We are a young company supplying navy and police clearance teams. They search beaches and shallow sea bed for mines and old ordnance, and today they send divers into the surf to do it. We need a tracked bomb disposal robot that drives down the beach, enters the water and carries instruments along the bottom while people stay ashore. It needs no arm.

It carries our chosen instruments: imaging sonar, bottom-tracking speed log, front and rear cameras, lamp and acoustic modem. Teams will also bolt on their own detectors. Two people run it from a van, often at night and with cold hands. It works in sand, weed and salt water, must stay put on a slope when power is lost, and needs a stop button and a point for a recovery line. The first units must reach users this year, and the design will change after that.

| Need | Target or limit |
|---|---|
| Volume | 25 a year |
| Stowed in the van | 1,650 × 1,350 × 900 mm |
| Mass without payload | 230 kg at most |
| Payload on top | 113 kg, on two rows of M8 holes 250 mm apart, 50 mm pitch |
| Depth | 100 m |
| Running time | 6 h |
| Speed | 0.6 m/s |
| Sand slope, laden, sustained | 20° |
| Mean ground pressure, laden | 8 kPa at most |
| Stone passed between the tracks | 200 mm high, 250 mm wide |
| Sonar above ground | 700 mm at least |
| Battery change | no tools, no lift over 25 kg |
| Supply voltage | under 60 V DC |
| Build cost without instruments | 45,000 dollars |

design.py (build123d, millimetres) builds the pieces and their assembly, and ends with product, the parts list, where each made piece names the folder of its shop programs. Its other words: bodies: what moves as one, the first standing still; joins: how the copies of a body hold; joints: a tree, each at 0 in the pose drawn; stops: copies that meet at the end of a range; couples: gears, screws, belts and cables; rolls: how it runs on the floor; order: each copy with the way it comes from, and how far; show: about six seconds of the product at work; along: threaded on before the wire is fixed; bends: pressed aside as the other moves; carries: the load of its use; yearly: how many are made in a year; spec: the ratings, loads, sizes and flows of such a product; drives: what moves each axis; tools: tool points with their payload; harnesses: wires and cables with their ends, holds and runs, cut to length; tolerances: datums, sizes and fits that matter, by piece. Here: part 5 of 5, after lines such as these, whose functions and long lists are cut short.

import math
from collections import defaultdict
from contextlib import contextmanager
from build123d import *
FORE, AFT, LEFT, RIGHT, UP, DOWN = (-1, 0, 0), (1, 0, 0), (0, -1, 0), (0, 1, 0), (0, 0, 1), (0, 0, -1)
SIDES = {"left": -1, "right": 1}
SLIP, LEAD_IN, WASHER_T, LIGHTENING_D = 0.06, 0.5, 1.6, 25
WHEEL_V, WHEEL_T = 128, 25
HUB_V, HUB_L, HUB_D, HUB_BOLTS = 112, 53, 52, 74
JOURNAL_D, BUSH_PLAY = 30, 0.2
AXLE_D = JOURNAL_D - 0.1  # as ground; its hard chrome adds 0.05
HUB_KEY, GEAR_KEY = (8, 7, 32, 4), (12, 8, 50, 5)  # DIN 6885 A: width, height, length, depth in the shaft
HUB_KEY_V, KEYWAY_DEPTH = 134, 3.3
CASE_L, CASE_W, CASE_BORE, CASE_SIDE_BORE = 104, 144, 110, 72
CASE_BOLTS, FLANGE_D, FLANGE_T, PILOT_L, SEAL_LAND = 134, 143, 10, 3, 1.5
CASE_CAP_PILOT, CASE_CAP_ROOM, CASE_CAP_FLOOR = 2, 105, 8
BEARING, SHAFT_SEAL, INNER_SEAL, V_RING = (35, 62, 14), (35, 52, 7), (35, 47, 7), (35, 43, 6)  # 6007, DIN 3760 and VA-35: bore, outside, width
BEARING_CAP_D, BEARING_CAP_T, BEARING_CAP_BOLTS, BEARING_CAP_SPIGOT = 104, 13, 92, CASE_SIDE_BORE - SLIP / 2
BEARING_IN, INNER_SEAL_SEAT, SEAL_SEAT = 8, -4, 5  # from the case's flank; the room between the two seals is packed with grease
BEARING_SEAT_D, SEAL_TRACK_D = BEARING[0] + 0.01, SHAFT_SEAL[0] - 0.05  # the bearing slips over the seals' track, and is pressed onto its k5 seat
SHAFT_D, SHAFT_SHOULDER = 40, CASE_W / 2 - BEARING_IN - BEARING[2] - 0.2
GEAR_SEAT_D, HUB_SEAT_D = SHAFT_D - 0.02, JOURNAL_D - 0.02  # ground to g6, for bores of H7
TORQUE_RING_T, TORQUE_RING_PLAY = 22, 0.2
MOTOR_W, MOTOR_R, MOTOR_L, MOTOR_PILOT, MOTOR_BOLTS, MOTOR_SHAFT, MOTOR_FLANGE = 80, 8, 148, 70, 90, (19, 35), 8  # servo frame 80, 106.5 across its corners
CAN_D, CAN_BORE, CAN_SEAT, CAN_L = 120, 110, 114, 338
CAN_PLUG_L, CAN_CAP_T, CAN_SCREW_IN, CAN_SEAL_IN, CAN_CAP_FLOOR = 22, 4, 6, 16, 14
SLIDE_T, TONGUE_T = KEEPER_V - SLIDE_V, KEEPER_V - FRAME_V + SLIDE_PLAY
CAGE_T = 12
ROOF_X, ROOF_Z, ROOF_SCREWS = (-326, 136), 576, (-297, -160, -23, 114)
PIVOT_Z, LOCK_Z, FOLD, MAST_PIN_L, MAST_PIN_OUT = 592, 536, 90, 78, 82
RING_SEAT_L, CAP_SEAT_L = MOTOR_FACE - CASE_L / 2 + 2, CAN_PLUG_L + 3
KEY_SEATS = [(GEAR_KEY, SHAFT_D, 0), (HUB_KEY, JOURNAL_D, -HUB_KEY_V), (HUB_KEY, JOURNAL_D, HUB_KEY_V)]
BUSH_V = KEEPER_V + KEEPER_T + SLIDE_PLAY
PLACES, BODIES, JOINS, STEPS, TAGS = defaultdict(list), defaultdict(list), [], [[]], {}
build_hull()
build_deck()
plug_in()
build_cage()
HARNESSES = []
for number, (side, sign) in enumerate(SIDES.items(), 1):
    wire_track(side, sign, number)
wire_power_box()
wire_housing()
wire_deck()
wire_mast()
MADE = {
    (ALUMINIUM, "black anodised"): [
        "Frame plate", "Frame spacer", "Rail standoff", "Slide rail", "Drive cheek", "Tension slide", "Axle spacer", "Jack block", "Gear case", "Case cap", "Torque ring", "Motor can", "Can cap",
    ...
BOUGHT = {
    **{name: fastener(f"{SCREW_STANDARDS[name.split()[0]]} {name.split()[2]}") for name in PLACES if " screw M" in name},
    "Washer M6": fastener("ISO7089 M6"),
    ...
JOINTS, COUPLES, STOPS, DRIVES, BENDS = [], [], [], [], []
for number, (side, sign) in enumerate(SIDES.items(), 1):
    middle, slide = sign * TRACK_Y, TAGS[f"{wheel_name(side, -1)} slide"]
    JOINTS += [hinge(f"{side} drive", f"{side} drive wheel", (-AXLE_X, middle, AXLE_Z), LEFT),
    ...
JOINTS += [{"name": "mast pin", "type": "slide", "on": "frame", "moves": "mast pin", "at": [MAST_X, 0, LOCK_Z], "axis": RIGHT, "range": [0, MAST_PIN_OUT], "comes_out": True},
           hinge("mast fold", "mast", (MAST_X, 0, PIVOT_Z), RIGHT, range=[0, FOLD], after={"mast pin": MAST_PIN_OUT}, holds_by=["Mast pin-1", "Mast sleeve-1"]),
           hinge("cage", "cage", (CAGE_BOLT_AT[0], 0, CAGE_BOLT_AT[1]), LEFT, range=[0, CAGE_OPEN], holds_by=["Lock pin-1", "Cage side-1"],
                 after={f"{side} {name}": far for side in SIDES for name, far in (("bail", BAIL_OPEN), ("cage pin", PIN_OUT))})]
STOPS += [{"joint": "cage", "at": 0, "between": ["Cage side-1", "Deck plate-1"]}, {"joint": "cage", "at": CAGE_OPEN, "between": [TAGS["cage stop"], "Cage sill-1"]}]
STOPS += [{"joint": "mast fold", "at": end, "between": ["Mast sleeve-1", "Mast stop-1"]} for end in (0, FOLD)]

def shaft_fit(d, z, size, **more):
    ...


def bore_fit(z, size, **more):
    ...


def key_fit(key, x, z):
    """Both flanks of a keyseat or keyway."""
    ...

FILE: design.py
FITS = {
    "Drive shaft": [shaft_fit(GEAR_SEAT_D, 0, [-0.005, 0.011], ra=0.8),
                    *[shaft_fit(HUB_SEAT_D, s * HUB_KEY_V, [0, 0.013], ra=0.8) for s in (-1, 1)],
                    *[shaft_fit(BEARING_SEAT_D, s * (SHAFT_SHOULDER + BEARING[2] / 2), [-0.008, 0.003], ra=0.8) for s in (-1, 1)],
                    *[shaft_fit(SEAL_TRACK_D, s * (CASE_W / 2 + BEARING_CAP_T), "h8", ra=0.4) for s in (-1, 1)],
                    *[fit for key, d, z in KEY_SEATS for fit in key_fit(key, d / 2 - key[3] / 2, z)]],
    "Drive hub": [bore_fit(HUB_KEY_V - HUB_V, "H7", ra=1.6), shaft_fit(HUB_D - 2 * SLIP, HUB_KEY_V - HUB_V, "h9"), *key_fit(HUB_KEY, (JOURNAL_D + KEYWAY_DEPTH) / 2, HUB_KEY_V - HUB_V)],
    "Bearing cap": [shaft_fit(BEARING_CAP_SPIGOT, -BEARING_IN, "h7"), bore_fit(-BEARING_IN - BEARING[2] / 2, "H7", ra=1.6),
                    *[bore_fit(seat + SHAFT_SEAL[2] / 2, "H8") for seat in (INNER_SEAL_SEAT, SEAL_SEAT)]],
    "Gear case": [*[{"at": [0, s * (CASE_W / 2 - BEARING_IN), 0], "size": "H7", "ra": 1.6} for s in (-1, 1)],
                  {"at": [1 - CASE_L / 2, 0, CASE_BORE / 2], "size": "H9"}, {"at": [(CASE_L + PILOT_L) / 2, 0, CAN_SEAT / 2 - SLIP], "size": "h9"}],
    "Case cap": [shaft_fit(CASE_BORE - 2 * SLIP, -CASE_CAP_PILOT / 2, "h8")],
    "Torque ring": [shaft_fit(CAN_SEAT - TORQUE_RING_PLAY, TORQUE_RING_T / 2, "h8"), shaft_fit(MOTOR_PILOT - SLIP, -PILOT_L / 2, "h7"), bore_fit(TORQUE_RING_T / 2, "H7")],
    "Motor can": [bore_fit(RING_SEAT_L / 2, "H8"), bore_fit(CAN_L - CAN_SEAL_IN, "H8", ra=1.6)],
    "Can cap": [shaft_fit(CAN_SEAT - 2 * SLIP, 2 - CAN_PLUG_L, "h8")],
    "Tension slide": [bore_fit(SLIDE_T - TONGUE_T, "H7")],
    "Idler axle": [shaft_fit(AXLE_D, s * WHEEL_V, "h7", ra=0.4) for s in (-1, 1)],
    "Idler bush": [bore_fit(HUB_V - BUSH_V, "H10")],
}
TOLERANCES = {name: {"general": "ISO 2768-mK", "features": features} for name, features in FITS.items()}

product = {
    "name": "Amphibious tracked bomb disposal robot",
    "yearly": 25,
    "pieces": {**{name: {"folder": name.lower().replace(" ", "_"), "material": material, "finish": finish} for (material, finish), names in MADE.items() for name in names}, **BOUGHT},
    "bodies": dict(BODIES),
    "joins": JOINS,
    "joints": JOINTS,
    "stops": STOPS,
    "couples": COUPLES,
    "bends": BENDS,
    "drives": DRIVES,
    "rolls": {"along": FORE, "wheels": [[f"{side} drive", TAGS[f"{side} outer sprocket"]] for side in SIDES]},
    "tools": [{"on": "Cage roof-1", "at": [ROOF_SCREWS[2], 0, ROOF_Z + CAGE_T], "payload_kg": 113}],
    "carries": [{"on": ["Cage roof-1"], "newtons": 1110}],
    "tolerances": TOLERANCES,
    "harnesses": HARNESSES,
    "order": STEPS[0],
    "show": [{"light": True, "seconds": 0.4}, {"move": {"roll": 1400}, "seconds": 2.2}, {"move": {"roll": 700}, "seconds": 1.2},
             {"move": {"mast pin": MAST_PIN_OUT}, "seconds": 0.3}, {"move": {"mast fold": FOLD}, "seconds": 1}, {"move": {"mast fold": 0}, "seconds": 1}, {"move": {"mast pin": 0}, "seconds": 0.3}],
    "spec": {"size": [1333, 1219, 1123], "grams": 180000, "volts": 50.4, "watts": 600, "run_hours": 6, "depth_m": 100, "ip": 68, "use": "outdoor, wet, salt water"},
}
